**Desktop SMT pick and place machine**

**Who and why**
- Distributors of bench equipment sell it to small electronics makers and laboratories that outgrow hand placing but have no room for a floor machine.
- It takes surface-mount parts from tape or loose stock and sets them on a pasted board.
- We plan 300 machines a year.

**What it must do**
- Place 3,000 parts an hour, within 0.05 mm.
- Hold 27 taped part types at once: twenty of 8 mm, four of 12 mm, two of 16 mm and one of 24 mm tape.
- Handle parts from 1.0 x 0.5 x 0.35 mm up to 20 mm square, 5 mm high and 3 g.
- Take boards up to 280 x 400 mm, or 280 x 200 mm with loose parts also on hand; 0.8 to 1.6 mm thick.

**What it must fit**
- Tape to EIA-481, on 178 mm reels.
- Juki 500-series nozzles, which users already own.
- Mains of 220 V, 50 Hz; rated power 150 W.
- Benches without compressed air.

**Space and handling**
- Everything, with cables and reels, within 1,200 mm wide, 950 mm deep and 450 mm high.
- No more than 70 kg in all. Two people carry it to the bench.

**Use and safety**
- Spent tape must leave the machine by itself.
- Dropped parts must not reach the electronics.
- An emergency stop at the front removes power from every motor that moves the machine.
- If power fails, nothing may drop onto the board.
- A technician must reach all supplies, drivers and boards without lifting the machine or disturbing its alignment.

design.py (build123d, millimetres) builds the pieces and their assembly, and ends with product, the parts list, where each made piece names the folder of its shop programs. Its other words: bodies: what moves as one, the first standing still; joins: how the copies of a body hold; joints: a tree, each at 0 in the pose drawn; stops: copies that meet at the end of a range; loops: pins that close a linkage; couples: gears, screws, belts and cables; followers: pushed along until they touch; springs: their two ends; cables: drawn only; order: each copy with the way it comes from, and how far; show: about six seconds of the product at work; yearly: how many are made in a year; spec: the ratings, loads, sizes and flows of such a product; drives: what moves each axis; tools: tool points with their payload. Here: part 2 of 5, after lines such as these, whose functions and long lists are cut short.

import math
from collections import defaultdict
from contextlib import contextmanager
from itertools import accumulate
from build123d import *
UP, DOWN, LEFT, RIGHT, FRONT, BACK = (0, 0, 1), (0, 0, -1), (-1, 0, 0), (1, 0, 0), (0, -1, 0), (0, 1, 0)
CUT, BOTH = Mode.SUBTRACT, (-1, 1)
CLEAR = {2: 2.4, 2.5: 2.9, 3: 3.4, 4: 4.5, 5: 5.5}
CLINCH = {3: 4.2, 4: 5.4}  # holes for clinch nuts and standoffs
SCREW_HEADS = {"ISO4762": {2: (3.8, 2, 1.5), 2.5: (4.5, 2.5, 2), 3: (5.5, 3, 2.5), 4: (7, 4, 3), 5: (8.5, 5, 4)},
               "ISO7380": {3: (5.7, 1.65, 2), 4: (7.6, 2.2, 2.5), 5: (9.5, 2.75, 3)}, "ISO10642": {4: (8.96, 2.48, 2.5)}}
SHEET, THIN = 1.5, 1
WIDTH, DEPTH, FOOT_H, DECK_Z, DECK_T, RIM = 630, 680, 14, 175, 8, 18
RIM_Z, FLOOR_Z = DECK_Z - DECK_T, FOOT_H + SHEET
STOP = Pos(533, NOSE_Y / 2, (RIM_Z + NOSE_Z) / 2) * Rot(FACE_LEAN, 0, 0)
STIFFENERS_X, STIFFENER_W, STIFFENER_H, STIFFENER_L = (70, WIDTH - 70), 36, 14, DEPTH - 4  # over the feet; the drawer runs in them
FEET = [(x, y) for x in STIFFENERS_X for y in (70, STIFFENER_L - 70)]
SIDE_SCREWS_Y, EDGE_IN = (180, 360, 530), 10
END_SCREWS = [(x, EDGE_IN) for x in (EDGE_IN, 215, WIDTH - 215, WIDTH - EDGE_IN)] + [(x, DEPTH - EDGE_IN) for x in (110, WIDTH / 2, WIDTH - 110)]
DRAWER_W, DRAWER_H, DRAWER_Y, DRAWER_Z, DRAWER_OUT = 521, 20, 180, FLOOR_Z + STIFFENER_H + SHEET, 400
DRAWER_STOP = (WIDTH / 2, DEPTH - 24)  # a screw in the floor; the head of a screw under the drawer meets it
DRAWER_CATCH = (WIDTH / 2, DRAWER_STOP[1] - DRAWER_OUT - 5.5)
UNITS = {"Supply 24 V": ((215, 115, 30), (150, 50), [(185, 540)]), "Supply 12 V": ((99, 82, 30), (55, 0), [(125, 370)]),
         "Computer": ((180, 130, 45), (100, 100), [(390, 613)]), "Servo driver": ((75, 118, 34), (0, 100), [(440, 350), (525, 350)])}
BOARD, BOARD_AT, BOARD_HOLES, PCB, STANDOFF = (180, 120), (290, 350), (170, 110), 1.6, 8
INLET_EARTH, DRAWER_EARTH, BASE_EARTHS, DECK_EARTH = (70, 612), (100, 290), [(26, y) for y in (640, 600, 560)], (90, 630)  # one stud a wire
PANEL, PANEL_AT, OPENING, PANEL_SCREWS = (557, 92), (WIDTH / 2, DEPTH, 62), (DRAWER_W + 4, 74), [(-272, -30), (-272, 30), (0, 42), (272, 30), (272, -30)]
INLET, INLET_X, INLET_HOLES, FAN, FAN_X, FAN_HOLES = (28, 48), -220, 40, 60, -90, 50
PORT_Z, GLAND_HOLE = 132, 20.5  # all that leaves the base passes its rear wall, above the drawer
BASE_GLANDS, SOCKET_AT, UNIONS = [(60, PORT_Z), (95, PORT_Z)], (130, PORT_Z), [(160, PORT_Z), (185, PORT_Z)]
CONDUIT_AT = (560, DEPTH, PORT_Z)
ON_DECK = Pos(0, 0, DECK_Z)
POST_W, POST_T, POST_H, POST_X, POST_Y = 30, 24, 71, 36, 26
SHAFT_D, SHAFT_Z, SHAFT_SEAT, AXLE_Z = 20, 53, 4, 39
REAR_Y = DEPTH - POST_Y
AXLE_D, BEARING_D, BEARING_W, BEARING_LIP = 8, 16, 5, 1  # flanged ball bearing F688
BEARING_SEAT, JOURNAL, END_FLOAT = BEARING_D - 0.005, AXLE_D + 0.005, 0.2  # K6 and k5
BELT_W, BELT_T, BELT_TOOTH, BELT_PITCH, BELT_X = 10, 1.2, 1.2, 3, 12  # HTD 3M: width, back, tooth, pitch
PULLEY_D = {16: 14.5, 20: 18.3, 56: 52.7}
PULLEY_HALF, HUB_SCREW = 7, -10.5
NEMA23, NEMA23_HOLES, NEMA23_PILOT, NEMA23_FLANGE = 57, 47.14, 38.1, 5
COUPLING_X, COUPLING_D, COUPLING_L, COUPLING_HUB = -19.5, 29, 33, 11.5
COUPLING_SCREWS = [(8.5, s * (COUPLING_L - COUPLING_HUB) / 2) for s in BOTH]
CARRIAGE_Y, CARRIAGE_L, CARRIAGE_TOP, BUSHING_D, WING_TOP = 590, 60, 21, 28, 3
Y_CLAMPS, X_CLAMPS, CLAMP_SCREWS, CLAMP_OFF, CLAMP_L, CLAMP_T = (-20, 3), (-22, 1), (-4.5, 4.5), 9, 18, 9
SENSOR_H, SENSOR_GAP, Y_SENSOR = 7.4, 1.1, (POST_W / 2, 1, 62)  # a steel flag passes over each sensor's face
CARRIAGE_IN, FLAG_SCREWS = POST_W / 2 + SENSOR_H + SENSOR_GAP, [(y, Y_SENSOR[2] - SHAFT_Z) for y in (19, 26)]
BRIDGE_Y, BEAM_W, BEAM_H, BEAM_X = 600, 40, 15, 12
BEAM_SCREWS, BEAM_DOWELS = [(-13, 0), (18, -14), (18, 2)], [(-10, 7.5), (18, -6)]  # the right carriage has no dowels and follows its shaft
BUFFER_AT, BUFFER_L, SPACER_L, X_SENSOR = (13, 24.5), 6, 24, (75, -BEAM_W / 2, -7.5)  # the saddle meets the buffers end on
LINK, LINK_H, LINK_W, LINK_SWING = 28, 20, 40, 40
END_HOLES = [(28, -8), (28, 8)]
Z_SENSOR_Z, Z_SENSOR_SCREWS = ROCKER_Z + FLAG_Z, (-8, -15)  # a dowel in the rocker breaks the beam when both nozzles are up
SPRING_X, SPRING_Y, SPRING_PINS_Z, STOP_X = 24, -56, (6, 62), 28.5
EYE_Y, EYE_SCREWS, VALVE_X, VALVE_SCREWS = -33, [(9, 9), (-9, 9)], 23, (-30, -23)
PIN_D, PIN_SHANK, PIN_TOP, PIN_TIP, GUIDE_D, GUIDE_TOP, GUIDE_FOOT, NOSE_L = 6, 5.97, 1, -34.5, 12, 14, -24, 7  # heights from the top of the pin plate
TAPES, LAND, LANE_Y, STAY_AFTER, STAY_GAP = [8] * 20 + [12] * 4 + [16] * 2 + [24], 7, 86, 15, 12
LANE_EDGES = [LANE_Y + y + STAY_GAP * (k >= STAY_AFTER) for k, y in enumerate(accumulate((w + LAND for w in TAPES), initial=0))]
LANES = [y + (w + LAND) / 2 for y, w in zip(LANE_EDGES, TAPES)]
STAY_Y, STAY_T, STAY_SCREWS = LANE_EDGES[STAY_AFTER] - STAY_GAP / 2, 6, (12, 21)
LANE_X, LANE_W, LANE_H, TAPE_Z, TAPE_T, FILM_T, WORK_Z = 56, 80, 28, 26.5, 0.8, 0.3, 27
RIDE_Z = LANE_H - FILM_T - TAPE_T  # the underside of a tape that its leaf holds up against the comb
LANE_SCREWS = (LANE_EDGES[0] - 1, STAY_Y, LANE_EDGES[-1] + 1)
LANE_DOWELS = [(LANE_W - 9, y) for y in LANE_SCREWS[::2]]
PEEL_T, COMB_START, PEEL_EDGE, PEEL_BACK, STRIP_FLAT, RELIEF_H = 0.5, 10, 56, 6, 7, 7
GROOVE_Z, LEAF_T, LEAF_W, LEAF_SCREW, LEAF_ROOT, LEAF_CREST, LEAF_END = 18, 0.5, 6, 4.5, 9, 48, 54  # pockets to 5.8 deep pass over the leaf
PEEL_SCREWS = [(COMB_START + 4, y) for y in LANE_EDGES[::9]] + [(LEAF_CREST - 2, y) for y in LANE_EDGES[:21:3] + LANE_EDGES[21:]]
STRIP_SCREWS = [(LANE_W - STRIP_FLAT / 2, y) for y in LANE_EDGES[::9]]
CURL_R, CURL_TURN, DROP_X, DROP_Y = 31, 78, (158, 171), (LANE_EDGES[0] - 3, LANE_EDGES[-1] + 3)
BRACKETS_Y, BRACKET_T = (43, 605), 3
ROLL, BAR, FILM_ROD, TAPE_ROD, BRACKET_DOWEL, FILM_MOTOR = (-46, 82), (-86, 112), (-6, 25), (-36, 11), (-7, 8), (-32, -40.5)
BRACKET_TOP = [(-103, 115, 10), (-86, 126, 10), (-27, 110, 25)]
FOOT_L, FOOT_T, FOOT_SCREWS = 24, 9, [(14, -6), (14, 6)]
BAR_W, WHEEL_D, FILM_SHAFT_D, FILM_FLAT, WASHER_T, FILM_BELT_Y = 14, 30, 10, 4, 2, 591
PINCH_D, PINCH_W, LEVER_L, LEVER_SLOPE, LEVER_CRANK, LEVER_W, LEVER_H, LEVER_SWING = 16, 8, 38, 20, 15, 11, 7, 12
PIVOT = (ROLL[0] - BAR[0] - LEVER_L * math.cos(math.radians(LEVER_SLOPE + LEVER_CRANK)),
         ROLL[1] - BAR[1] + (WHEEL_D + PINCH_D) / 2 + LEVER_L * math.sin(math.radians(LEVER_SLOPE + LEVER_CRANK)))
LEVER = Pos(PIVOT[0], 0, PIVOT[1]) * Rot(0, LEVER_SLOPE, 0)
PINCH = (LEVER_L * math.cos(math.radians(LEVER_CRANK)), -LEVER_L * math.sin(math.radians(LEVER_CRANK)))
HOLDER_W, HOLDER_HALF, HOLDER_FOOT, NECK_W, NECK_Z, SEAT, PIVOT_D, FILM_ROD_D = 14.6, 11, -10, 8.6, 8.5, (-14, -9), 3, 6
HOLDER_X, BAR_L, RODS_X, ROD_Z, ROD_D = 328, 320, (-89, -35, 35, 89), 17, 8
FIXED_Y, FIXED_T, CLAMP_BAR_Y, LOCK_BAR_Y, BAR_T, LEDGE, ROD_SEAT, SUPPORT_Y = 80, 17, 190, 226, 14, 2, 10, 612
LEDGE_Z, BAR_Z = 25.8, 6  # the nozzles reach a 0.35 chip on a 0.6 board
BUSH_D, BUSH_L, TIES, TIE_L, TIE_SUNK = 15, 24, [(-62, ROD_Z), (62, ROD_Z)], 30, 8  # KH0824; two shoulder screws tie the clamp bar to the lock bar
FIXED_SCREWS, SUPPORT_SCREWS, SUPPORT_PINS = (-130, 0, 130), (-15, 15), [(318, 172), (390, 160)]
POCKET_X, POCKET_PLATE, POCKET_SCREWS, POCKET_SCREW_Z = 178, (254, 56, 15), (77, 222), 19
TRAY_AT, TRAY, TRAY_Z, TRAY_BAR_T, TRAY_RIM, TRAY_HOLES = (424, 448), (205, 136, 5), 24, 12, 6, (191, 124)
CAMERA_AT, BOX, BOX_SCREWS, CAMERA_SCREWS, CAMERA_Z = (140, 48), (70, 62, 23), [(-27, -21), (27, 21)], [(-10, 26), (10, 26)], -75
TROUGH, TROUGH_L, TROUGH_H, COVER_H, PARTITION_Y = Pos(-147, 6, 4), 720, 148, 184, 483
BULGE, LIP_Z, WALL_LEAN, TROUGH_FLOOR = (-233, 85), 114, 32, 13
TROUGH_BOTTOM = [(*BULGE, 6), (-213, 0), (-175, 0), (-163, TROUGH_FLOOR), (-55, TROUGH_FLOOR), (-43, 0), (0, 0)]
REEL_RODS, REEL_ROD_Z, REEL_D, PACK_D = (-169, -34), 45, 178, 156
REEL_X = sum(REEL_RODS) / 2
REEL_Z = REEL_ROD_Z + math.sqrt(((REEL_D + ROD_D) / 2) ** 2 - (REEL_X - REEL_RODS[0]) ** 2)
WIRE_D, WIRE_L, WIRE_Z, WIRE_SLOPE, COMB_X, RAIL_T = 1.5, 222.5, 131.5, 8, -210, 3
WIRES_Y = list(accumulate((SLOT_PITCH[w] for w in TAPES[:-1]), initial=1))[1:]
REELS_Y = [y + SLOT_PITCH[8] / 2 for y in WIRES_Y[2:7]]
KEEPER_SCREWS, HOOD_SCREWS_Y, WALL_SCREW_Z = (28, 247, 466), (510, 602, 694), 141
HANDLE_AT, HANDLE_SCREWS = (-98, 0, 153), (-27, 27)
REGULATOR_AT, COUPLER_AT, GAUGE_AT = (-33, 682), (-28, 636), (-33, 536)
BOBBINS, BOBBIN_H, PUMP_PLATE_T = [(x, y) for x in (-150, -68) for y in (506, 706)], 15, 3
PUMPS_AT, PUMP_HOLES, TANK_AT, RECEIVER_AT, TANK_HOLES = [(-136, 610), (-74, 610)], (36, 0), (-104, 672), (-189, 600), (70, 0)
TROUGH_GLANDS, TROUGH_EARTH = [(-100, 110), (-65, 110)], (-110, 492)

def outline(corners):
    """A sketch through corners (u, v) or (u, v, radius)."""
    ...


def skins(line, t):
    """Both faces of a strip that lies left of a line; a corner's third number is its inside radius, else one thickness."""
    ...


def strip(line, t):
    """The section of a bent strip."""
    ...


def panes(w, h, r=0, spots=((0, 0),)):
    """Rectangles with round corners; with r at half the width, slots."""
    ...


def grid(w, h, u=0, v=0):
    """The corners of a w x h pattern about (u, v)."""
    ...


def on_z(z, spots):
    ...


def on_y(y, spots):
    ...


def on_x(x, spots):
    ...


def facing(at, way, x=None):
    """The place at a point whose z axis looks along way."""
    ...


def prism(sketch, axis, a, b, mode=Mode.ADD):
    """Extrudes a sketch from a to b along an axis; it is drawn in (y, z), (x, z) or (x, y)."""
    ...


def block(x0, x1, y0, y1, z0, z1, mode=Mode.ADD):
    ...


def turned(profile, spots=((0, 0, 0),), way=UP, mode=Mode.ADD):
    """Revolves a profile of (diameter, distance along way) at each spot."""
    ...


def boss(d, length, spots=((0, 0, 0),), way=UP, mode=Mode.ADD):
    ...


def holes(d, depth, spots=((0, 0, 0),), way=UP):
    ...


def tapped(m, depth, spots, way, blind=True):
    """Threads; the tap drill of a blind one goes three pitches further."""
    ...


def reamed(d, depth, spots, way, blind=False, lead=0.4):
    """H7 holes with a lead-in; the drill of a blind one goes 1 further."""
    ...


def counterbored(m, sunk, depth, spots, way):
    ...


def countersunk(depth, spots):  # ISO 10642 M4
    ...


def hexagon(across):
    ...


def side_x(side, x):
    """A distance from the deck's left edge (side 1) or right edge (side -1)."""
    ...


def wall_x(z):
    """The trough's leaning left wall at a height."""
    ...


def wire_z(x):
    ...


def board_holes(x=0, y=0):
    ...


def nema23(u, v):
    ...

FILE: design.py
# Lanes and film take-up

def make_lane_block():
    with BuildPart() as p:
        block(0, LANE_W, LANE_EDGES[0] - 5, LANE_EDGES[-1] + 5, 0, LANE_H)
        with BuildSketch(Plane.YZ):
            for y, w in zip(LANES, TAPES):
                with Locations((y, LANE_H)):
                    Rectangle(w + 0.4, 2 * (LANE_H - TAPE_Z))
                    Rectangle(w - 1.6, 2 * (LANE_H - GROOVE_Z))  # room for the tape's pockets, its spring and the pin
        extrude(amount=LANE_W, mode=CUT)
        for a, b in ((LANE_EDGES[0], LANE_EDGES[STAY_AFTER] - STAY_GAP), (LANE_EDGES[STAY_AFTER], LANE_EDGES[-1])):
            block(0, LANE_W, a + 3, b - 3, 0, RELIEF_H, CUT)  # it stands on three pads
        tapped(3, 7, on_z(LANE_H, PEEL_SCREWS + STRIP_SCREWS) + [(LEAF_SCREW, y, GROOVE_Z) for y in LANES], DOWN)
        tapped(4, 10, [(LANE_W / 2, y, 0) for y in LANE_SCREWS], UP)
        reamed(4, 7, on_z(0, LANE_DOWELS[:1]), UP, blind=True)
        prism(panes(4.02, 5, 2.01, LANE_DOWELS[1:]), "Z", 0, 8, CUT)  # the rear dowel holds the lanes square and leaves the block's length free
    return p.part


def make_peel_comb():  # one finger a lane, but a notch over the widest; the film turns back round the finger's tip or the notch's edge
    with BuildPart() as p:
        with BuildSketch():
            with Locations((COMB_START, LANE_EDGES[0] - 5)):
                Rectangle(PEEL_EDGE - 4 - COMB_START, LANE_EDGES[-1] - LANE_EDGES[0] + 10, align=Align.MIN)
            for y, w in zip(LANES, TAPES):
                with Locations((PEEL_EDGE - 4, y)):
                    Rectangle(8, w + 2)
        extrude(amount=PEEL_T)
        half = TAPES[-1] / 2 + 1
        block(PEEL_EDGE - PEEL_BACK, PEEL_EDGE, LANES[-1] - half, LANES[-1] + half, 0, PEEL_T, CUT)  # the widest tape needs a window for parts 20 long
        holes(CLEAR[3], PEEL_T, on_z(0, PEEL_SCREWS))
    return p.part


def make_hold_down_strip():  # its curl turns the empty tapes down through the deck
    turn = math.radians(CURL_TURN)
    tangent = CURL_R * math.tan(turn / 2)
    corner, tail = LANE_W + tangent, tangent + 2
    with BuildPart() as p:
        line = [(LANE_W - STRIP_FLAT, 0), (corner, 0, CURL_R), (corner + tail * math.cos(turn), -tail * math.sin(turn))]
        prism(strip(line, PEEL_T), "Y", LANE_EDGES[0] - 5, LANE_EDGES[-1] + 5)
        holes(CLEAR[3], PEEL_T, on_z(0, STRIP_SCREWS))
    return p.part


def make_tape_spring(back=0):  # it rises from the lane's entry and presses the tape against the comb with 3.5 N, so that the film's pull doesn't feed it
    crest, r = RIDE_Z - GROOVE_Z - LEAF_T + 0.1, 4
    with BuildPart() as p:
        prism(strip([(0, 0), (LEAF_ROOT, 0, r), (LEAF_CREST - back, crest, r), (LEAF_END - back, crest - 1.4)], LEAF_T), "Y", -LEAF_W / 2, LEAF_W / 2)
        holes(3.2, LEAF_T, [(LEAF_SCREW, 0, 0)])
    return p.part


def make_film_bracket(rear):
    x, z = FILM_MOTOR
    with BuildPart() as p:
        foot = [(2, 30, 20), (x + 30, -4), (x + 30, z - 31, 4), (x - 30, z - 31, 4), (x - 30, -5, 10), (-58, 22, 30)] if rear else [(6, 30, 20), (-1.5, -4, 2), (-46, -4, 2), (-71, 50, 60)]
        prism(outline(BRACKET_TOP + foot), "Y", 0, BRACKET_T)
        holes(BEARING_SEAT, BRACKET_T, on_y(0, [ROLL]), BACK)
        holes(4, BRACKET_T, on_y(0, [BRACKET_DOWEL]), BACK)
        holes(CLEAR[5], BRACKET_T, on_y(0, [BAR, FILM_ROD, TAPE_ROD]), BACK)
        if rear:
            for d, spots in ((NEMA23_PILOT + 0.3, [FILM_MOTOR]), (CLEAR[4], nema23(x, z))):  # NEMA 23; the slots set the belt's tension
                prism(panes(d, d + 3, d, spots), "Y", 0, BRACKET_T, CUT)
    return p.part


def make_bracket_foot(end):
    """end: 1 front, -1 rear."""
    half = end * FOOT_L / 2
    with BuildPart() as p:
        prism(outline([(-14, 0), (20, 0), (20, FOOT_T), (3, FOOT_T, 5.5), (3, 33, 3), (-14, 33, 3)]), "Y", -half, half)
        tapped(5, 9, on_y(-half, [FILM_ROD]), (0, end, 0))
        reamed(4, 8, on_y(-half, [BRACKET_DOWEL]), (0, end, 0), blind=True)
        reamed(6, 6, on_y(half, [FILM_ROD]), (0, -end, 0), blind=True)
        holes(CLEAR[4], FOOT_T, on_z(0, FOOT_SCREWS))
    return p.part


def make_middle_stay():  # its fork holds the lever bar against the lift and twist of all 27 nips
    (x, z), (u, v), jaw = ROLL, BAR, BAR_W / 2 + 0.05
    with BuildPart() as p:
        fork = [(u + 16, v + 15, 10), (u - 8, v + 14, 2), (u - 8, v + jaw, 1), (u + 12, v + jaw, 4.5), (u + 12, v - jaw, 4.5), (u - 8, v - jaw, 1), (u - 8, v - 16, 2)]
        prism(outline([(26, 0), (26, FOOT_T), (5, FOOT_T, 4.5), (-1, 34, 20), (x + 10, z + 12, 11), *fork, (x - 15, z, 20), (-18, 0, 2)]), "Y", -STAY_T / 2, STAY_T / 2)
        reamed(16, STAY_T, on_y(-STAY_T / 2, [ROLL]), BACK)
        holes(6.2, STAY_T, on_y(-STAY_T / 2, [FILM_ROD]), BACK)
        holes(CLEAR[3], FOOT_T, [(s, 0, 0) for s in STAY_SCREWS])
    return p.part


SPAN = BRACKETS_Y[1] - BRACKETS_Y[0]
FILM_THREAD = LANE_Y - BRACKETS_Y[0] - 1


def make_film_shaft():
    """From the inner face of the front bracket; M10 x 1 for the clutch nut."""
    a, b, d, j = BEARING_LIP, SPAN - BEARING_LIP - 2 * END_FLOAT, FILM_SHAFT_D, JOURNAL
    with BuildPart() as p:
        turned([(0, a - 5), (j - 0.8, a - 5), (j, a - 4.6), (j, a), (d - 1.2, a), (d, a + 0.6), (d, b - 0.6), (d - 1.2, b), (j, b), (j, b + 4.6), (j - 0.8, b + 5), (0, b + 5)])
        block(FILM_FLAT, d, -d, d, FILM_THREAD - 5, b, CUT)  # keys the friction washers
        tapped(4, 9, [(0, 0, a - 5)], UP)
    return p.part


def make_film_wheel(tape):  # its rim is knurled, to grip the film
    w = tape + LAND - WASHER_T
    with BuildPart() as p:
        turned([(0, 0), (WHEEL_D - 2, 0), (WHEEL_D, 1), (WHEEL_D, w - 1), (WHEEL_D - 2, w), (0, w)])
        reamed(FILM_SHAFT_D + 0.1, w, [(0, 0, w)], DOWN)
    return p.part


def make_stay_ring():
    w, d = STAY_GAP - WASHER_T, 15.9
    with BuildPart() as p:
        turned([(0, 0), (d - 0.8, 0), (d, 0.4), (d, w - 0.4), (d - 0.8, w), (0, w)])
        reamed(FILM_SHAFT_D + 0.1, w, [(0, 0, w)], DOWN)
    return p.part


def make_friction_washer():
    with BuildPart() as p:
        boss(26, WASHER_T)
        holes(FILM_SHAFT_D + 0.2, WASHER_T)
        block(FILM_FLAT + 0.1, 7, -5, 5, 0, WASHER_T)
    return p.part


def make_clutch_nut():
    with BuildPart() as p:
        turned([(0, 0), (27, 0), (29, 1), (29, 9), (27, 10), (0, 10)])
        tapped(10, 10, [(0, 0, 0)], UP, blind=False)
        tapped(3, 12, [(15, 0, 5)], LEFT, blind=False)  # locks the setting
    return p.part


def make_lever_bar():
    with BuildPart() as p:
        prism(panes(BAR_W, BAR_W), "Z", 0, SPAN)
        tapped(5, 11, [(0, 0, 0)], UP)
        tapped(5, 11, [(0, 0, SPAN)], DOWN)
    return p.part


def make_rod(d, length, thread=None):
    with BuildPart() as p:
        boss(d, length)
        if thread:
            tapped(thread, 11, [(0, 0, 0)], UP)
            tapped(thread, 11, [(0, 0, length)], DOWN)
    return p.part


def on_lever(a, b):
    """A point of the lever, from the middle of the bar."""
    spot = (LEVER * Pos(a, 0, b)).position
    return spot.X, spot.Z


def holder_section():
    h = HOLDER_HALF
    return outline([(-h, HOLDER_FOOT, 1), (h, HOLDER_FOOT, 1), (h, 9, 1), (*on_lever(4, -1), 2), (*on_lever(3.5, 3.5), 2.5), (*on_lever(-4, 3.5), 2.5), (*on_lever(-8, -4), 1),
                    (-h, on_lever(-19.6, -4)[1], 1)]) - panes(BAR_W + 0.2, BAR_W + 0.2)


def make_lever_holder():
    with BuildPart() as p:
        prism(holder_section(), "Y", -HOLDER_W / 2, HOLDER_W / 2)
        for s in BOTH:
            block(-15, 15, s * NECK_W / 2, s * HOLDER_W, NECK_Z, 25, CUT)
        reamed(PIVOT_D, NECK_W, on_y(-NECK_W / 2, [PIVOT]), BACK, lead=0.3)
        tapped(3, 4, [(0, 0, HOLDER_FOOT)], UP, blind=False)
        turned([(0, -1.65), (5.5, 0), (5.5, 6), (0, 6)], on_y(0, [on_lever(*SEAT)]), Plane(LEVER).z_dir, CUT)  # spring seat
    return p.part


def make_film_lever():
    w, (a, b), low = LEVER_W / 2, PINCH, LEVER_H - 3.5
    with BuildPart() as p:
        prism(strip([(w, low), (w, LEVER_H), (-w, LEVER_H), (-w, low)], THIN), "X", -24, 18)
        tilt = math.radians(LEVER_SLOPE - LEVER_SWING)
        heel = [(u, (NECK_Z - PIVOT[1] + u * math.sin(tilt)) / math.cos(tilt), 1.5) for u in (-17, -9)]  # it stops the open lever on the holder
        cheek = outline([(-24, low), (-24, 2.5), (-18.5, 1, 2), *heel, (-2, -3.5, 3), (14, -3.5, 5), (a + 3.5, b - 6.5, 4.5), (a + 6.5, b + 3.5, 4.5), (18, low)])
        for s in BOTH:
            prism(cheek, "Y", s * (w - THIN), s * w)
        holes(3.2, LEVER_W, [(0, -w, 0), (a, -w, b)], BACK)
    return p.part


def make_spring(outer, wire, length):
    with BuildPart() as p:
        boss(outer, length)
        holes(outer - 2 * wire, length)
    return p.part


LEVER_SPRING = (5, 0.7, LEVER_H - THIN - SEAT[1])  # 18 N, which is 8 N at the nip
Z_SPRING = (4, 0.5, SPRING_PINS_Z[1] - SPRING_PINS_Z[0] - 2)
CLUTCH_SPRING = (13, 0.9, 14)  # 5 N on the stack: each wheel slips at 2.3 N of pull on its film; the nut can draw it up 6 mm
BOARD_SPRING = (9, 0.8, LOCK_BAR_Y - CLAMP_BAR_Y - BAR_T)


# Board holder, pockets, tray and parts camera

def rod_spots(y):
    return [(x, y, ROD_Z) for x in RODS_X]


def make_fixed_bar():
    with BuildPart() as p:
        block(-BAR_L / 2, BAR_L / 2, 0, FIXED_T, 0, WORK_Z + 1)
        block(-BAR_L / 2, BAR_L / 2, FIXED_T - LEDGE, FIXED_T, LEDGE_Z, WORK_Z + 1, CUT)
        reamed(ROD_D, ROD_SEAT, rod_spots(FIXED_T), FRONT, blind=True)
        tapped(4, 10, [(x, 7.5, 0) for x in FIXED_SCREWS], UP)
        tapped(4, 10, [(POCKET_X + x - HOLDER_X, 0, POCKET_SCREW_Z) for x in POCKET_SCREWS], BACK)
    return p.part


def make_clamp_bar():
    with BuildPart() as p:
        block(-BAR_L / 2, BAR_L / 2, 0, BAR_T, BAR_Z, WORK_Z + 1)
        block(-BAR_L / 2, BAR_L / 2, 0, LEDGE, LEDGE_Z, WORK_Z + 1, CUT)
        reamed(BUSH_D, BAR_T, rod_spots(0), BACK)
        counterbored(5, TIE_SUNK, BAR_T, on_y(0, TIES), BACK)
    return p.part


def make_lock_bar():
    with BuildPart() as p:
        block(-138, 138, 0, BAR_T, BAR_Z, WORK_Z + 1)
        reamed(ROD_D + 0.1, BAR_T, rod_spots(0), BACK)
        tapped(4, 9, on_y(0, TIES), BACK)
        tapped(4, WORK_Z + 1 - ROD_Z, [(x, BAR_T / 2, ROD_Z) for x in RODS_X[::3]], UP, blind=False)
    return p.part


def make_rod_support():
    with BuildPart() as p:
        half = [(20, 0), (20, 6), (7.5, 6, 3.5), (7.5, 30, 1)]
        prism(outline(half + [(-c[0], *c[1:]) for c in half[::-1]]), "Y", -6, 6)
        reamed(ROD_D, 12, [(0, -6, ROD_Z)], BACK)
        tapped(4, 30 - ROD_Z, [(0, 0, ROD_Z)], UP, blind=False)
        holes(CLEAR[3], 6, [(u, 0, 0) for u in SUPPORT_SCREWS])
    return p.part


def make_support_pin():
    with BuildPart() as p:
        turned([(0, 0), (16, 0), (16, 13), (14, 15), (8, 15), (3, LEDGE_Z), (0, LEDGE_Z)])
    return p.part


def make_pocket_plate():
    w, d, h = POCKET_PLATE
    with BuildPart() as p:
        block(0, w, -d, 0, WORK_Z + 1 - h, WORK_Z + 1)
        prism(panes(14, 22, 2.5, [(14 + 18 * k, -20) for k in range(10)]), "Z", WORK_Z - 1, WORK_Z + 1, CUT)
        prism(panes(52, 36, 2.5, [(w - 34, -25)]), "Z", WORK_Z - 2, WORK_Z + 1, CUT)  # for rejected parts
        counterbored(4, 24, d, [(x, -d, POCKET_SCREW_Z) for x in POCKET_SCREWS], BACK)
    return p.part


def make_tray_bar(end):
    """end: 1 front, -1 rear."""
    w, t = TRAY[0] / 2, TRAY_BAR_T / 2
    with BuildPart() as p:
        block(-w, w, -end * (t + TRAY_RIM), end * t, 0, TRAY_Z + TRAY[2])
        block(-w, w, -end * (t + 0.3), end * t, TRAY_Z, TRAY_Z + TRAY[2], CUT)
        prism(panes(ROD_D + 1, 2 * ROD_Z + ROD_D + 1, 4.5, [(HOLDER_X + x - TRAY_AT[0], 0) for x in RODS_X[2:]]), "Y", -TRAY_BAR_T, TRAY_BAR_T, CUT)  # it lifts off the rods
        holes(CLEAR[4], TRAY_Z, on_z(0, grid(TRAY_HOLES[0], 0)))
    return p.part


def make_chip_tray():
    w, d, h = TRAY
    with BuildPart() as p:
        prism(panes(w, d, 2), "Z", 0, h)
        prism(panes(23, 23, 2.5, [(26 * i, 26 * (j - 1.5)) for i in range(-3, 4) for j in range(4)]), "Z", WORK_Z - TRAY_Z, h, CUT)
        countersunk(h, on_z(h, grid(*TRAY_HOLES)))
    return p.part


def make_light_box():
    w, d, h = BOX
    with BuildPart() as p:
        prism(panes(w, d, 2), "Z", 0, h)
        holes(44, 9, [(0, 0, h)], DOWN)
        holes(32, h)
        tapped(4, 10, on_z(0, BOX_SCREWS), UP)
    return p.part


def make_camera_bracket():
    with BuildPart() as p:
        prism(strip([(32, -DECK_T), (15, -DECK_T), (15, CAMERA_Z - 20)], SHEET), "X", -18, 18)
        holes(CLEAR[4], SHEET, on_z(-DECK_T, CAMERA_SCREWS), DOWN)
        holes(CLEAR[3], SHEET, on_y(15, grid(0, 20, 0, CAMERA_Z)), BACK)
    return p.part


# Trough

def make_trough_body():
    with BuildPart() as p:
        prism(strip([(wall_x(LIP_Z), LIP_Z), *TROUGH_BOTTOM, (0, TROUGH_H)], SHEET), "Y", SHEET, TROUGH_L - SHEET)
        holes(WIRE_D + 0.3, SHEET, [(0, y, wire_z(-SHEET / 2)) for y in WIRES_Y], LEFT)
        holes(CLEAR[3], SHEET, [(0, y, WALL_SCREW_Z) for y in KEEPER_SCREWS], LEFT)
        holes(CLINCH[3], SHEET, [(0, y, WALL_SCREW_Z) for y in HOOD_SCREWS_Y], LEFT)
        holes(CLEAR[4], SHEET, on_z(TROUGH_FLOOR, BOBBINS + [TROUGH_EARTH]))
    return p.part


def trough_outline(top, radii):
    return outline([(wall_x(top), top, radii), *skins([(wall_x(top), top), *TROUGH_BOTTOM, (0, top)], SHEET)[0][1:-1], (0, top)])


def make_trough_front():
    top = COVER_H - 8
    with BuildPart() as p:
        bottom = skins([(wall_x(top), top), *TROUGH_BOTTOM, (0, top)], SHEET)[0][1:-1]
        prism(outline([(wall_x(top), top, 16), *bottom, (0, TROUGH_H), (-32, top, 16)]), "Y", 0, SHEET)
        holes(CLEAR[4], SHEET, [(x, 0, REEL_ROD_Z) for x in REEL_RODS], BACK)
        holes(CLEAR[3], SHEET, [(HANDLE_AT[0] + u, 0, HANDLE_AT[2]) for u in HANDLE_SCREWS], BACK)
    return p.part


def make_trough_back():
    with BuildPart() as p:
        prism(trough_outline(COVER_H, 2 * SHEET), "Y", 0, SHEET)
        holes(GLAND_HOLE, SHEET, on_y(0, TROUGH_GLANDS), BACK)
    return p.part


def make_partition():
    with BuildPart() as p:
        prism(outline(skins([(wall_x(98), 98), *TROUGH_BOTTOM, (0, 126)], SHEET)[1]), "Y", 0, SHEET)
        boss(56, SHEET, [(-134, 0, 91), (-72, 0, 104)], BACK)
        holes(CLEAR[4], SHEET, [(x, 0, REEL_ROD_Z) for x in REEL_RODS], BACK)
    return p.part


def make_wire_comb():
    z = wire_z(COMB_X + SHEET / 2)
    with BuildPart() as p:
        block(0, SHEET, SHEET, PARTITION_Y, z - 12, z + 4)
        holes(WIRE_D + 0.3, SHEET, [(0, y, z) for y in WIRES_Y], RIGHT)
    return p.part


def make_wire_rail():
    with BuildPart() as p:
        block(-RAIL_T, 0, 5, PARTITION_Y - 3, TROUGH_H - 24, TROUGH_H)
        prism(panes(3, 8, 1.5, [(y, WIRE_Z + 1) for y in WIRES_Y]), "X", -RAIL_T, 0, CUT)
        tapped(3, RAIL_T, [(0, y, WALL_SCREW_Z) for y in KEEPER_SCREWS], LEFT, blind=False)
    return p.part


def make_wire_keeper():
    with BuildPart() as p:
        block(0, SHEET, 5, PARTITION_Y - 3, TROUGH_H - 24, TROUGH_H)
        holes(CLEAR[3], SHEET, [(0, y, WALL_SCREW_Z) for y in KEEPER_SCREWS], RIGHT)
    return p.part


PUMP_COVER_LINE = [(SHEET, WALL_SCREW_Z - 7), (SHEET, COVER_H), (wall_x(COVER_H), COVER_H), (wall_x(LIP_Z), LIP_Z)]


def make_pump_cover():
    with BuildPart() as p:
        prism(strip(PUMP_COVER_LINE, SHEET), "Y", PARTITION_Y + 2 * SHEET, TROUGH_L - SHEET)
        middle = (LIP_Z + COVER_H) / 2
        slope = Plane((wall_x(middle), 596, middle), x_dir=FRONT, z_dir=(-1, 0, math.tan(math.radians(WALL_LEAN))))  # the middle of the vents
        extrude(slope * panes(6, 54, 3, [(16 * k, 0) for k in range(-6, 7)]), amount=SHEET, both=True, mode=CUT)
        for d, spot in ((30.5, REGULATOR_AT), (12.5, COUPLER_AT), (36.5, GAUGE_AT)):
            holes(d, SHEET, on_z(COVER_H, [spot]), DOWN)
        holes(CLEAR[3], SHEET, [(0, y, WALL_SCREW_Z) for y in HOOD_SCREWS_Y], RIGHT)
    return p.part


def make_pump_cover_front():
    with BuildPart() as p:
        prism(outline([(SHEET, TROUGH_H), *skins(PUMP_COVER_LINE, SHEET)[0][1:], (wall_x(LIP_Z) + 3, LIP_Z), (-165, LIP_Z), (-151, TROUGH_H, 2)]), "Y", 0, SHEET)
    return p.part


def make_pump_plate():
    with BuildPart() as p:
        prism(panes(160, 216, 4, [(-120, 606)]), "Z", 0, PUMP_PLATE_T)
        holes(CLEAR[4], PUMP_PLATE_T, on_z(0, BOBBINS + grid(*TANK_HOLES, *TANK_AT) + grid(*TANK_HOLES[::-1], *RECEIVER_AT) + [s for at in PUMPS_AT for s in grid(*PUMP_HOLES, *at)]))
    return p.part


# Bought parts

def make_screw(standard, m, length):
    with BuildPart() as p:
        tip = [(0, -length), (0.76 * m, -length), (m, 0.12 * m - length)]
        if standard == "ISO4026":
            top, key = 0, m / 2
            turned(tip + [(m, 0), (0, 0)])
        else:
            d, h, key = SCREW_HEADS[standard][m]
            top = 0 if standard == "ISO10642" else h
            head = {"ISO4762": [(m, 0), (d, 0), (d, 0.9 * h), (d - 0.2 * h, h)], "ISO10642": [(m, -h), (d, 0)],
                    "ISO7380": [(m, 0), (d, 0), (d, 0.15 * h), (0.8 * d, 0.75 * h, h), (0.5 * d, h)]}[standard]
            turned(tip + head + [(0, top)])
        prism(hexagon(key), "Z", top - 0.45 * m, top, CUT)
    return p.part


def make_ring(bore, outside, length):
    """Washers, bushings, bearing rings, buffers and ring lights."""
    with BuildPart() as p:
        boss(outside, length)
        holes(bore, length)
    return p.part


def make_nut(m, across, height):
    with BuildPart() as p:
        prism(hexagon(across), "Z", 0, height)
        holes(m, height)
    return p.part


def make_lock_nut(m, across, metal, height):
    with BuildPart() as p:
        prism(hexagon(across), "Z", 0, metal)
        turned([(0, metal), (0.95 * across, metal), (0.8 * across, height), (0, height)])
        holes(m, height)
    return p.part


def make_round(*profile):
    """A bought part that is round all along."""
    with BuildPart() as p:
        turned(profile)
    return p.part


def make_dowel(d, length):  # m6, tight in an H7 hole; drawn at its nominal size
    return make_round((0, 0), (0.8 * d, 0), (d, 0.1 * d), (d, length - 0.1 * d), (0.8 * d, length), (0, length))


def make_spring_anchor(length, neck):
    return make_round((0, 0), (1.6, 0), (2, 0.2), (2, neck - 0.4), (1, neck - 0.4), (1, neck + 0.4), (2, neck + 0.4), (2, length - 0.2), (1.6, length), (0, length))


def make_bearing_outer():
    return make_round((11.6, -BEARING_W), (BEARING_D, -BEARING_W), (BEARING_D, -BEARING_LIP), (18, -BEARING_LIP), (18, 0), (11.6, 0))


def make_bearing_inner():
    return make_round((AXLE_D, -BEARING_W), (10.6, -BEARING_W), (10.6, 0), (AXLE_D, 0))


def make_stepper_57(length, encoder, shaft):
    with BuildPart() as p:
        prism(panes(NEMA23, NEMA23, 4), "Z", -length, 0)
        prism(panes(20, 20, 4, grid(NEMA23, NEMA23)), "Z", -length, -NEMA23_FLANGE, CUT)
        boss(NEMA23_PILOT, 1.6)
        if encoder:
            turned([(0, 0), (50, 0), (48, encoder, 3), (0, encoder)], [(0, 0, -length)], DOWN)
        holes(CLEAR[4], NEMA23_FLANGE, on_z(0, nema23(0, 0)), DOWN)
        holes(shaft + 0.1, length, [(0, 0, 2)], DOWN)
        holes(30.4, length - 19.8, [(0, 0, -9.9)], DOWN)
    return p.part


def make_small_stepper(size, length, pilot, span, m):
    with BuildPart() as p:
        prism(panes(size, size, size / 10), "Z", -length, 0)
        boss(pilot - 0.04, 1.5)
        holes(m, 5, on_z(0, grid(span, span)), DOWN)
        holes(5.1, length + 2, [(0, 0, 2)], DOWN)
        holes(size / 2 + 0.4, length - 19.8, [(0, 0, -9.9)], DOWN)
    return p.part


def make_rotor(d, out, back, magnet, length, bore=0):
    with BuildPart() as p:
        turned([(bore, -back), (d, -back), (d, out - 0.4), (d - 0.8, out), (bore, out)])
        boss(magnet, length - 20, [(0, 0, -10)], DOWN)
        if bore:  # a hollow shaft stays round, for the holder's O-ring
            holes(bore, back, way=DOWN)
        else:
            block(d / 2 - 0.5, d, -d, d, 3, out, CUT)
    return p.part


def pulley_grooves(teeth, half):
    """HTD 3M grooves, drawn round."""
    with PolarLocations(PULLEY_D[teeth] / 2 - BELT_TOOTH + 0.9, teeth):
        Cylinder(0.9, 2 * half, mode=CUT)


def make_pulley(teeth, bore, flange=4.5):
    d, w, hub = PULLEY_D[teeth], PULLEY_HALF, 18 if teeth < 30 else 22
    with BuildPart() as p:
        turned([(bore, -2 * w), (hub, -2 * w), (hub, -w), (d, -w), (d, w), (bore, w)])
        if flange:
            for s in BOTH:
                turned([(bore, s * (w - 1)), (d + flange, s * (w - 1)), (d + flange, s * w), (bore, s * w)])
        pulley_grooves(teeth, w - 1)
        holes(3, hub, [(0, 0, HUB_SCREW)], RIGHT)
    return p.part

def make_idler(teeth):
    d, rim = PULLEY_D[teeth], round(PULLEY_D[teeth] + 4.6)
    with BuildPart() as p:
        turned([(AXLE_D, -7.5), (rim - 1, -7.5), (rim, -7), (rim, -6), (d, -6), (d, 6), (rim, 6), (rim, 7), (rim - 1, 7.5), (10.5, 7.5), (10.5, 8), (AXLE_D, 8)])
        pulley_grooves(teeth, 6)
    return p.part


def make_coupling():
    """Two slit hubs, two disc packs and the spacer between them."""
    half, r = COUPLING_L / 2, COUPLING_D / 2
    root = half - COUPLING_HUB
    with BuildPart() as p:
        side = [(12, root), (AXLE_D, root), (AXLE_D, half), (COUPLING_D, half, 0.5), (COUPLING_D, root), (26, root), (26, root - 1.5), (COUPLING_D, root - 1.5)]
        turned(side + [(c[0], -c[1], *c[2:]) for c in side[::-1]])
        for s in BOTH:
            block(0, r, -0.5, 0.5, s * root, s * half, CUT)
        turned([(0, 0), (6, 0), (6, r - 4), (CLEAR[3], r - 4), (CLEAR[3], r), (3, r), (3, 2 * r), (0, 2 * r)], on_y(-r, COUPLING_SCREWS), BACK, CUT)
    return p.part


def make_shoulder_screw():
    with BuildPart() as p:
        turned([(0, -TIE_L - 7), (4, -TIE_L - 7), (4, -TIE_L), (5, -TIE_L), (5, 0), (9, 0), (9, 4, 0.4), (0, 4)])
        prism(hexagon(2.5), "Z", 2, 4, CUT)
    return p.part


def make_buffer_spacer():
    with BuildPart() as p:
        prism(hexagon(7), "Z", 0, SPACER_L)
        boss(3, 6, way=DOWN)
        holes(3, 8, [(0, 0, SPACER_L)], DOWN)
    return p.part


def make_collar(bore, outside, length):
    with BuildPart() as p:
        turned([(bore, -length / 2), (outside, -length / 2, 1), (outside, length / 2, 1), (bore, length / 2)])
        holes(3, outside, way=RIGHT)
    return p.part


def make_belt(first, second, span):
    """Round two pulleys, the second at span along x."""
    # The X and Y belts end in their clamps; all are drawn closed and without teeth
    with BuildPart() as p:
        for grow, mode in ((BELT_T, Mode.ADD), (0, CUT)):
            a, b = PULLEY_D[first] / 2 + grow, PULLEY_D[second] / 2 + grow
            s = (a - b) / span
            c = math.sqrt(1 - s * s)
            with BuildSketch():
                with BuildLine():
                    near = ThreePointArc((a * s, a * c), (-a, 0), (a * s, -a * c))
                    far = ThreePointArc((span + b * s, -b * c), (span + b, 0), (span + b * s, b * c))
                    Line(near @ 1, far @ 0)
                    Line(far @ 1, near @ 0)
                make_face()
            extrude(amount=BELT_W / 2, both=True, mode=mode)
    return p.part


def make_rail(start, end, w, h, spots, m, sunk):
    with BuildPart() as p:
        block(start, end, -w / 2, w / 2, 0, h)
        holes(w / 6, end - start, [(start, s * w / 2, 0.7 * h) for s in BOTH], RIGHT)
        holes(CLEAR[m], h, [(x, 0, 0) for x in spots])
        holes(2 * m + 0.2, sunk, [(x, 0, h) for x in spots], DOWN)
    return p.part


def make_guide_block(length, w, low, top, rail, spots=(), m=0, depth=0):
    with BuildPart() as p:
        block(-length / 2, length / 2, -w / 2, w / 2, low, top)
        block(-length, length, -rail[0] / 2 - 0.02, rail[0] / 2 + 0.02, 0, rail[1] + 0.02, CUT)
        boss(rail[0] / 6 - 0.04, length, [(-length / 2, s * rail[0] / 2, 0.7 * rail[1]) for s in BOTH], RIGHT)
        if spots:
            holes(m, depth, on_z(top, spots), DOWN)
    return p.part


def chain_cheeks(pin, root, eye):
    """The two cheeks from root round a pin: outer ones with eyes, or inner ones with studs."""
    r, w = LINK_H / 2, LINK_W / 2
    tip = pin + math.copysign(r, pin - root)
    for s in BOTH:
        prism(outline([(root, -r), (tip, -r, r), (tip, r, r), (root, r)]), "Y", *((s * (w - 2), s * w) if eye else (s * (w - 4.2), s * (w - 2.1))))
        boss(6.1 if eye else 6, 2.1, [(pin, s * w, 0)], (0, -s, 0), CUT if eye else Mode.ADD)


def make_chain_link():
    r, w = LINK_H / 2, LINK_W / 2
    with BuildPart() as p:
        block(r + 0.4, LINK - r - 0.4, -w, w, -r, r)
        block(0, LINK, 4.2 - w, w - 4.2, 1.6 - r, r - 1.6, CUT)
        block(2, LINK - 2, 4.4 - w, w - 4.4, -r, 1.6 - r)
        chain_cheeks(0, 12, True)
        chain_cheeks(LINK, LINK - 12, False)
    return p.part


def make_chain_end(s):
    """s: -1 the fixed end with studs, 1 the moving end with eyes."""
    r, w = LINK_H / 2, LINK_W / 2
    with BuildPart() as p:
        block(s * (r + 0.4), s * 38, -w, w, -r, r)
        block(0, s * 38, 4.2 - w, w - 4.2, s * (r - 2), -s * r, CUT)
        chain_cheeks(0, s * 12, s > 0)
        holes(CLEAR[3], LINK_H, [(s * u, v, -r) for u, v in END_HOLES])
    return p.part


def make_unit(size, span, m=4):
    """A cased unit with tapped holes underneath."""
    with BuildPart() as p:
        prism(panes(size[0], size[1], 2), "Z", 0, size[2])
        holes(m, 7, on_z(0, grid(*span)))
    return p.part


def make_finned_unit(size, span):
    with BuildPart() as p:
        add(make_unit(size, span))
        count = int(size[0] / 20)
        prism(panes(5, 12, 0, [(9 * k, size[2]) for k in range(-count, count + 1)]), "Y", -size[1], size[1], CUT)
    return p.part


def make_inlet():
    with BuildPart() as p:
        prism(panes(48, 58, 6), "Y", 0, 3)
        prism(panes(*INLET), "Y", -45, 0)
        prism(panes(24, 17, 3, [(0, -13)]), "Y", -12, 3, CUT)
        prism(panes(19, 12, 1, [(0, 15)]), "Y", 3, 7)
        holes(CLEAR[3], 3, on_y(0, grid(INLET_HOLES, 0)), BACK)
    return p.part


def make_fan():
    with BuildPart() as p:
        prism(panes(FAN, FAN, 4), "Z", 0, 15)
        holes(FAN - 3, 15)
        boss(26, 15)
        with PolarLocations(20.5, 7):
            with Locations(Pos(0, 0, 7.5) * Rot(40, 0, 0)):
                Box(18, 14, 1)
        holes(3, 8, on_z(0, grid(FAN_HOLES, FAN_HOLES)))
    return p.part


def make_stop_body():
    with BuildPart() as p:
        turned([(0, -42), (20, -42), (20, -14), (22, -14), (22, 1), (29, 1), (29, 9), (16.1, 9), (16.1, 2), (0, 2)])
    return p.part


def make_eye():
    with BuildPart() as p:
        prism(panes(24, 24, 2), "Z", 0, 18)
        boss(15.96, 54, way=DOWN)
        holes(2.5, 6, on_z(0, EYE_SCREWS))
    return p.part


def make_parts_camera():
    with BuildPart() as p:
        prism(panes(30, 30, 2), "Z", -20, 20)
        turned([(0, 20), (22, 20), (22, 26), (27, 26), (27, 55), (22, 55), (20, 52), (0, 52)])
        holes(3, 6, on_y(15, grid(0, 20)), FRONT)
    return p.part


def make_vacuum_valve():
    with BuildPart() as p:
        block(-6, 6, -44, -18, 0, 18)
        holes(2.5, 6, [(0, y, 0) for y in VALVE_SCREWS])
    return p.part


def make_home_sensor():
    with BuildPart() as p:
        block(-6, 17, -4, 4, 0, SENSOR_H)
        holes(3.2, SENSOR_H)
    return p.part


def make_rocker_sensor():
    with BuildPart() as p:
        block(-3, 3, -7, 7, 0, 11)
        block(-3, 3, -3, 3, 3, 11, CUT)
        block(Z_SENSOR_SCREWS[-1] - 3, 0, -3, 3, 0, 2)
        holes(3.2, 2, [(u, 0, 0) for u in Z_SENSOR_SCREWS])
    return p.part


def make_nozzle_holder():
    """From the nozzle's tip; a sprung ball ring catches in the nozzle's groove."""
    with BuildPart() as p:
        turned([(5, 21), (13, 21), (14, 22), (14, 27), (11, 28), (11, 40), (5, 40), (5, 27), (4.4, 26.5), (5, 26)])
        holes(3, 6, [(0, 0, 36)], RIGHT)
    return p.part


def make_nozzle():  # Juki 500 series
    return make_round((1, 0), (1.5, 0), (1.5, 4), (4, 9), (4, 13), (5, 13), (5, 26), (4.4, 26.5), (5, 27), (5, 30), (4, 31), (3, 31), (3, 10), (1, 5))


def make_pin_cylinder():
    with BuildPart() as p:
        turned([(4.1, -NOSE_L), (10, -NOSE_L), (10, 0), (12, 0), (12, 18), (8, 19), (8, 24), (0, 24), (0, 14), (4.1, 14)])
    return p.part


def make_pump():
    with BuildPart() as p:
        prism(panes(56, 50, 5), "Z", 0, 94)
        turned([(0, 0), (56, 0), (56, 92, 4), (0, 92)], [(0, -25, 64)], FRONT)
        boss(8, 10, [(0, 10, 94)])
        holes(4, 7, on_z(0, grid(*PUMP_HOLES)))
    return p.part


def make_tank(length, relief=False):
    with BuildPart() as p:
        turned([(0, -length / 2), (44, -length / 2, 10), (44, length / 2, 10), (0, length / 2)], [(0, 0, 26)], RIGHT)
        if relief:
            boss(12, 44, [(0, 0, 26)])
        prism(panes(84, 16, 2), "Z", 0, 10)
        holes(4, 7, on_z(0, grid(*TANK_HOLES)))
    return p.part


def make_regulator():
    with BuildPart() as p:
        prism(panes(40, 40, 6), "Z", -45, 0)
        turned([(0, 0), (30, 0), (30, 9), (27, 9), (25, 42, 3), (0, 42)])
        with PolarLocations(13.8, 10):
            with Locations((0, 0, 29)):
                Cylinder(1.5, 28, mode=CUT)
    return p.part


def make_handle_plate():
    with BuildPart() as p:
        prism(outline([(-42, 17), (-42, -17, 12), (42, -17, 12), (42, 17)]), "Y", -1.2, 0)
        prism(outline([(0, 17), (-8, 17, 2), (-8, 9, 2), (0, 9)]), "X", -34, 34)
        holes(5.1, 68, [(-34, -4, 13)], RIGHT)
        holes(CLEAR[3], 1.2, [(u, 0, 0) for u in HANDLE_SCREWS], FRONT)
    return p.part


def make_handle_bail():
    with BuildPart() as p:
        path = (Plane.XZ * outline([(-39, 0, 3), (-39, -27, 10), (39, -27, 10), (39, 0, 3)])).wire()
        with BuildSketch(Plane(path @ 0, z_dir=path % 0)):
            Circle(2.5)
        sweep(path=path)
    return p.part


def make_reel():  # EIA-481, 7 inch
    with BuildPart() as p:
        half = [(13, 5.5), (REEL_D, 5.5), (REEL_D, 4.3), (PACK_D, 4.3)]
        turned(half + [(d, -z) for d, z in half[::-1]])
        with BuildSketch(Plane.XY.offset(4.3), Plane.XY.offset(-5.5)):
            with BuildLine(mode=Mode.PRIVATE):
                window = CenterArc((0, 0), 70, 45, 30)
            SlotArc(window, 4)
        extrude(amount=1.2, mode=CUT)
    return p.part


def make_tape(k):
    """From reel k over the guide rod into lane k; heights from the deck."""
    reel, leave = (TROUGH * Pos(REEL_X, REELS_Y[k], REEL_Z)).position, math.radians(112)
    x, z, end = reel.X + PACK_D / 2 * math.cos(leave), reel.Z - DECK_Z + PACK_D / 2 * math.sin(leave), LANE_X + PEEL_EDGE + 7
    with BuildPart() as p:
        crest = (x + 62 * math.sin(leave), z - 62 * math.cos(leave), 200)
        prism(strip([(x, z), crest, (TAPE_ROD[0], TAPE_ROD[1] + 3.8, 60), (LANE_X - 8, RIDE_Z, 60), (end, RIDE_Z)], TAPE_T), "Y", 0, DEPTH)
        prism(strip([(x - 5, reel.Y - 4), (x + 60, reel.Y - 4, 150), (-20, LANES[k] - 4, 150), (end, LANES[k] - 4)], 8), "Z", -20, 80, Mode.INTERSECT)
        turned([(PACK_D, -4.05), (PACK_D + 1, -4.05), (PACK_D + 1, 4.05), (PACK_D, 4.05)], [(reel.X, reel.Y, reel.Z - DECK_Z)], BACK)  # its last turn on the reel
    return p.part


def make_film():
    """Peeled off the tape at the comb, it runs back under the film rod and up to its wheel."""
    low, high, edge = RIDE_Z + TAPE_T, LANE_H + PEEL_T + FILM_T + 0.1, LANE_X + PEEL_EDGE + 0.8
    with BuildPart() as p:
        prism(strip([(LANE_X, low), (edge, low, 0.25), (edge, high, 0.25), (LANE_X - 2, high, 10), (FILM_ROD[0] - 2.2, FILM_ROD[1] - 3.3, 3.1), (ROLL[0] + 14.7, ROLL[1] + 5)], FILM_T), "Y", -4, 4)
    return p.part


def make_work_board():
    with BuildPart() as p:
        block(0, 108, 0, CLAMP_BAR_Y - FIXED_Y - FIXED_T + 2 * LEDGE, 0, PCB)
    return p.part


# Where each copy goes, in the order of assembly

PLACES, BODIES, JOINS, JOINTS, STOPS, SPRINGS, STEPS = defaultdict(list), defaultdict(list, frame=[]), [], [], [], [], [[]]
CHAIN_LINKS = defaultdict(list)


def place(name, where, body="frame"):
    PLACES[name].append(where)
    BODIES[body].append(f"{name}-{len(PLACES[name])}")
    return BODIES[body][-1]


def step(names, way, travel=120):
    """way: where they come from, a list of moves from their place outward, or how they are put on in place."""
    how = {"in_place": way} if isinstance(way, str) else {"path": way} if isinstance(way, list) else {"from": list(way), "travel": travel}
    STEPS[-1].append({"put": names, **how})
    return names


def fit(name, where, way, body="frame", travel=120, **joined):
    """One step for one copy or a list of them; joined: kind of join = the copies that they are joined to."""
    names = step([place(name, w, body) for w in (where if isinstance(where, list) else [where])], way, travel)
    JOINS.extend([n, other, kind] for n in names for kind, others in joined.items() for other in ([others] if isinstance(others, str) else others))
    return names if isinstance(where, list) else names[0]


def axis_of(where, way=UP):
    return tuple((where * Pos(*way)).position - where.position)


def spot_of(where, *at):
    return list((where * Pos(*at)).position if at else where.position)


def along(name, frame, spots, way, body="frame", travel=20, **joined):
    """Copies that come in along their own axes."""
    return fit(name, [frame * facing(s, way) for s in spots], axis_of(frame, way), body, travel, **joined)


def screws(name, frame, spots, way, body="frame"):  # those on the gantry, the shafts and the pumps get medium thread-locker
    return along(name, frame, spots, way, body, int(name.rpartition("x")[2]) + 2)


@contextmanager
def group(name, way, travel=200):
    STEPS.append([])
    yield
    STEPS[-2].append({"group": name, "steps": STEPS.pop()})
    step(["@" + name], way, travel)


def joint(name, kind, on, where, axis, span=None, **more):
    JOINTS.append({"name": name, "type": kind, "on": on, "moves": name, "at": spot_of(where), "axis": list(axis), **({"range": list(span)} if span else {}), **more})


def stop(name, at, *between):
    STOPS.append({"joint": name, "at": at, "between": list(between)})


def pair(fixed, moving, where, way, on, body, travel=60):
    """The two parts of a bought unit."""
    return step([place(fixed, where, on), place(moving, where, body)], way, travel)


def bearing(where, housing, on, body):
    outer, inner = pair("Bearing outer ring", "Bearing inner ring", where, axis_of(where), on, body, 12)
    JOINS.append([outer, housing, "press"])
    return inner


def pulley(name, where, flat, way, body, travel=40):
    wheel = fit(name, where, way, body, travel)
    screws("Set screw M3x5", where, [(flat + 5, 0, HUB_SCREW)], RIGHT, body)
    return wheel


def axle_end(where, z, way, body):
    """A washer and a screw keep an idler's axle in its bearing."""
    along("Washer M4", where, [(0, 0, z)], way, body, 5)
    screws("Button screw M4x8", where, [(0, 0, z + 0.8 * way[2])], way, body)


def y_idler(where, post, body):
    """where looks toward the post."""
    end = 8 + POST_W + 2 * BEARING_LIP
    ring = bearing(where * facing((0, 0, 8), DOWN), post, "frame", body)
    with group(body, axis_of(where, DOWN), end + 5):  # a sleeve through the empty seat backs the inner ring
        axle = fit("Y idler axle", where, UP, body, press=ring)
        fit("Y idler", where, axis_of(where, DOWN), body, press=axle)
    JOINS.append([bearing(where * facing((0, 0, end), UP), post, "frame", body), axle, "press"])
    axle_end(where, end + END_FLOAT, UP, body)
    joint(body, "hinge", "frame", where, RIGHT)


def x_idler(where, fork, body):
    end = BEAM_W / 2 + BEARING_LIP
    wheel = fit("X idler", where, UP, body, 40)
    axle = fit("X idler axle", where, FRONT, body, 50, press=wheel)
    for way in (DOWN, UP):
        JOINS.append([bearing(where * facing((0, 0, end * way[2]), way), fork, "y", body), axle, "press"])
        axle_end(where, (end + END_FLOAT / 2) * way[2], way, body)
    joint(body, "hinge", "y", where, BACK)


def draw_screw(line, clamps, body):
    """Through both clamps of a belt, along the line's z; it is set before their own screws are tightened."""
    screws("Cap screw M3x50", line, [(0, 0, clamps[0] - CLAMP_L / 2)], DOWN, body)
    along("Lock nut M3", line, [(0, 0, clamps[1] + CLAMP_L / 2)], UP, body, 12)


def motor_bolts(face, plate):
    screws("Cap screw M4x14" if plate > 3 else "Cap screw M4x12", face, on_z(-NEMA23_FLANGE, nema23(0, 0)), DOWN)
    along("Nut M4", face, on_z(plate, nema23(0, 0)), UP, travel=6)


def glands(frame, spots, travel=12):
    """Cable glands in a rear wall, their bodies inside."""
    along("Cable gland", frame, on_y(0, spots), FRONT, travel=travel)
    along("Cable gland nut", frame, on_y(SHEET, spots), BACK)


def earth_stud(frame, spots, floor):  # on a spot that is masked from the powder; one nut locks the stud, a second holds the lug
    screws("Button screw M4x16", frame, on_z(floor - SHEET, spots), DOWN)
    for name, z in (("Toothed washer M4", 0), ("Nut M4", 0.9), ("Earth lug", 4.1), ("Lock nut M4", 4.9)):
        along(name, frame, on_z(floor + z, spots), UP)


def fit_base():
    here = Pos()
    wrap = fit("Base wrap", here, UP)
    along("Clinch nut M4", here, on_z(FLOOR_Z, [DRAWER_STOP]), UP, press=wrap)
    for x, way, hand, turn in zip(STIFFENERS_X, (LEFT, RIGHT), ("left", "right"), (0, 180)):
        with group(hand + " stiffener", way):
            rail = fit("Stiffener", Pos(x, STIFFENER_L / 2, FLOOR_Z) * Rot(0, 0, turn), UP, weld=wrap)  # spot welds
            along("Clinch nut M4", here, [(x, y, FLOOR_Z + SHEET) for _, y in FEET[:2]], UP, press=rail)
    along("Clinch nut M3", Pos(*PANEL_AT), on_y(-SHEET, PANEL_SCREWS), FRONT, press=wrap)
    along("Clinch nut M4", here, on_z(RIM_Z - SHEET, END_SCREWS), DOWN, press=wrap)
    with group("tape chute", RIGHT, WIDTH):
        chute = fit("Tape chute", here, UP)
        cheeks = [fit("Chute cheek", Pos(0, y, 0), way, weld=chute) for y, way in ((DROP_Y[0] - SHEET, FRONT), (DROP_Y[1], BACK))]  # TIG stitches
    for side, name in ((1, "Left base side"), (-1, "Right base side")):
        with group(name, (-side, 0, 0)):
            wall = fit(name, Pos(side_x(side, 0), 0, 0), UP, weld=[wrap, *cheeks])  # TIG stitches, ground flush
            along("Clinch nut M4", here, [(side_x(side, EDGE_IN), y, RIM_Z - SHEET) for y in SIDE_SCREWS_Y], DOWN, press=wall)
    fit("Base foot", [Pos(x, y, 0) for x, y in FEET], DOWN)
    screws("Cap screw M4x12", here, on_z(7, FEET), DOWN)
    earth_stud(here, BASE_EARTHS, FLOOR_Z)
    glands(Pos(0, DEPTH - SHEET, 0), BASE_GLANDS, 60)
    for name, nut, spots in (("Trough socket", "Trough socket nut", [SOCKET_AT]), ("Hose union", "Hose union nut", UNIONS), ("Conduit gland", "Gland nut", [CONDUIT_AT[::2]])):
        along(name, here, on_y(DEPTH, spots), BACK)
        along(nut, here, on_y(DEPTH - SHEET, spots), FRONT)
    fit("Stop legend disc", STOP, axis_of(STOP))
    switch = pair("Stop switch", "Stop mushroom", STOP, axis_of(STOP), "frame", "stop button")
    inward, lift = axis_of(STOP, (0, 0, -45)), (0, 0, 150)
    fit("Stop nut", STOP * facing((0, 0, -SHEET), DOWN), [inward, (0, 30, 0), lift])
    fit("Stop contact block", STOP * facing((0, 0, -20), DOWN), [inward, (0, 15, 0), lift], clamp=switch[0])
    joint("stop button", "slide", "frame", STOP, axis_of(STOP, DOWN), (0, 5), holds_by=switch)
    stop("stop button", 5, *switch)


def fit_drawer():
    panel, under = Pos(*PANEL_AT), Pos(0, 0, DRAWER_Z - SHEET)
    with group("drawer", BACK, DEPTH - DRAWER_Y + 40):
        tray = fit("Drawer", Pos(0, 0, DRAWER_Z), UP)
        fit("Standoff M3x8", [under * Pos(x, y, 0) for x, y in board_holes(*BOARD_AT)], DOWN, travel=12, press=tray)
        sheet = fit("Rear panel", panel, BACK, weld=tray)  # TIG stitches
        along("Clinch nut M3", panel, on_y(0, grid(INLET_HOLES, 0, INLET_X)), FRONT, press=sheet)
        earth_stud(Pos(), [INLET_EARTH, DRAWER_EARTH], DRAWER_Z)
        screws("Cap screw M4x10", under, on_z(0, [DRAWER_CATCH]), DOWN)
        along("Lock nut M4", under, on_z(SHEET, [DRAWER_CATCH]), UP)
        fit("Mains inlet", panel * Pos(INLET_X, SHEET, 0), BACK)
        screws("Button screw M3x6", panel, on_y(SHEET + 3, grid(INLET_HOLES, 0, INLET_X)), BACK)
        along("Fan", panel, [(FAN_X, 0, 0)], FRONT)
        screws("Button screw M3x8", panel, on_y(SHEET, grid(FAN_HOLES, FAN_HOLES, FAN_X)), BACK)
        for name, (_, span, places) in UNITS.items():
            fit(name, [Pos(x, y, DRAWER_Z) for x, y in places], UP)
            screws("Button screw M4x6", under, on_z(0, [s for at in places for s in grid(*span, *at)]), DOWN)
        fit("Motion board", under * Pos(*BOARD_AT, STANDOFF), UP)
        screws("Button screw M3x6", under, on_z(STANDOFF + PCB, board_holes(*BOARD_AT)), UP)
    screws("Cap screw M4x14", Pos(), on_z(FOOT_H, [DRAWER_STOP]), DOWN)
    screws("Button screw M3x6", panel, on_y(SHEET, PANEL_SCREWS), BACK)


def fit_y_guide(side):
    hand, x = "Left" if side > 0 else "Right", side_x(side, POST_X)
    line = ON_DECK * Pos(x, 0, SHAFT_Z)
    with group(hand + " Y guide", UP):
        along("Y shaft", line, [(0, POST_Y + POST_T / 2 - SHAFT_SEAT, 0)], BACK)
        with group(hand + " Y carriage", BACK):
            carriage = fit(hand + " Y carriage", line * Pos(0, CARRIAGE_Y, 0), UP, "y")
            for way in (FRONT, BACK):
                bushing = along("Ball bushing", line, [(0, CARRIAGE_Y, 0)], way, "y", 40, press=carriage)
                along("Y buffer", line, [(0, CARRIAGE_Y + way[1] * CARRIAGE_L / 2, 0)], way, "y", glue=bushing)
            if side > 0:
                along("Dowel 3x12", line * Pos(0, BRIDGE_Y, 0), on_z(CARRIAGE_TOP - 6, BEAM_DOWELS), UP, "y", press=carriage)
                flag = line * Pos(CARRIAGE_IN, CARRIAGE_Y, 0)
                fit("Y flag", flag, RIGHT, "y")
                screws("Button screw M3x6", flag, on_x(SHEET, FLAG_SCREWS), RIGHT, "y")
        for end, y, which in ((1, POST_Y, "front"), (-1, REAR_Y, "rear")):
            post = fit(f"{hand} {which} post", ON_DECK * Pos(x, y, 0), (0, -end, 0))
            screws("Cap screw M5x20", line, [(0, y - end * (POST_T / 2 - 6), 0)], (0, -end, 0))
            if end > 0:
                y_idler(ON_DECK * facing((side_x(side, BELT_X), y, AXLE_Z), (side, 0, 0)), post, hand.lower() + " idler")
            else:
                rings = [bearing(ON_DECK * facing((x + s * (POST_W / 2 + BEARING_LIP), y, AXLE_Z), (s, 0, 0)), post, "frame", "cross shaft") for s in BOTH]
    return rings
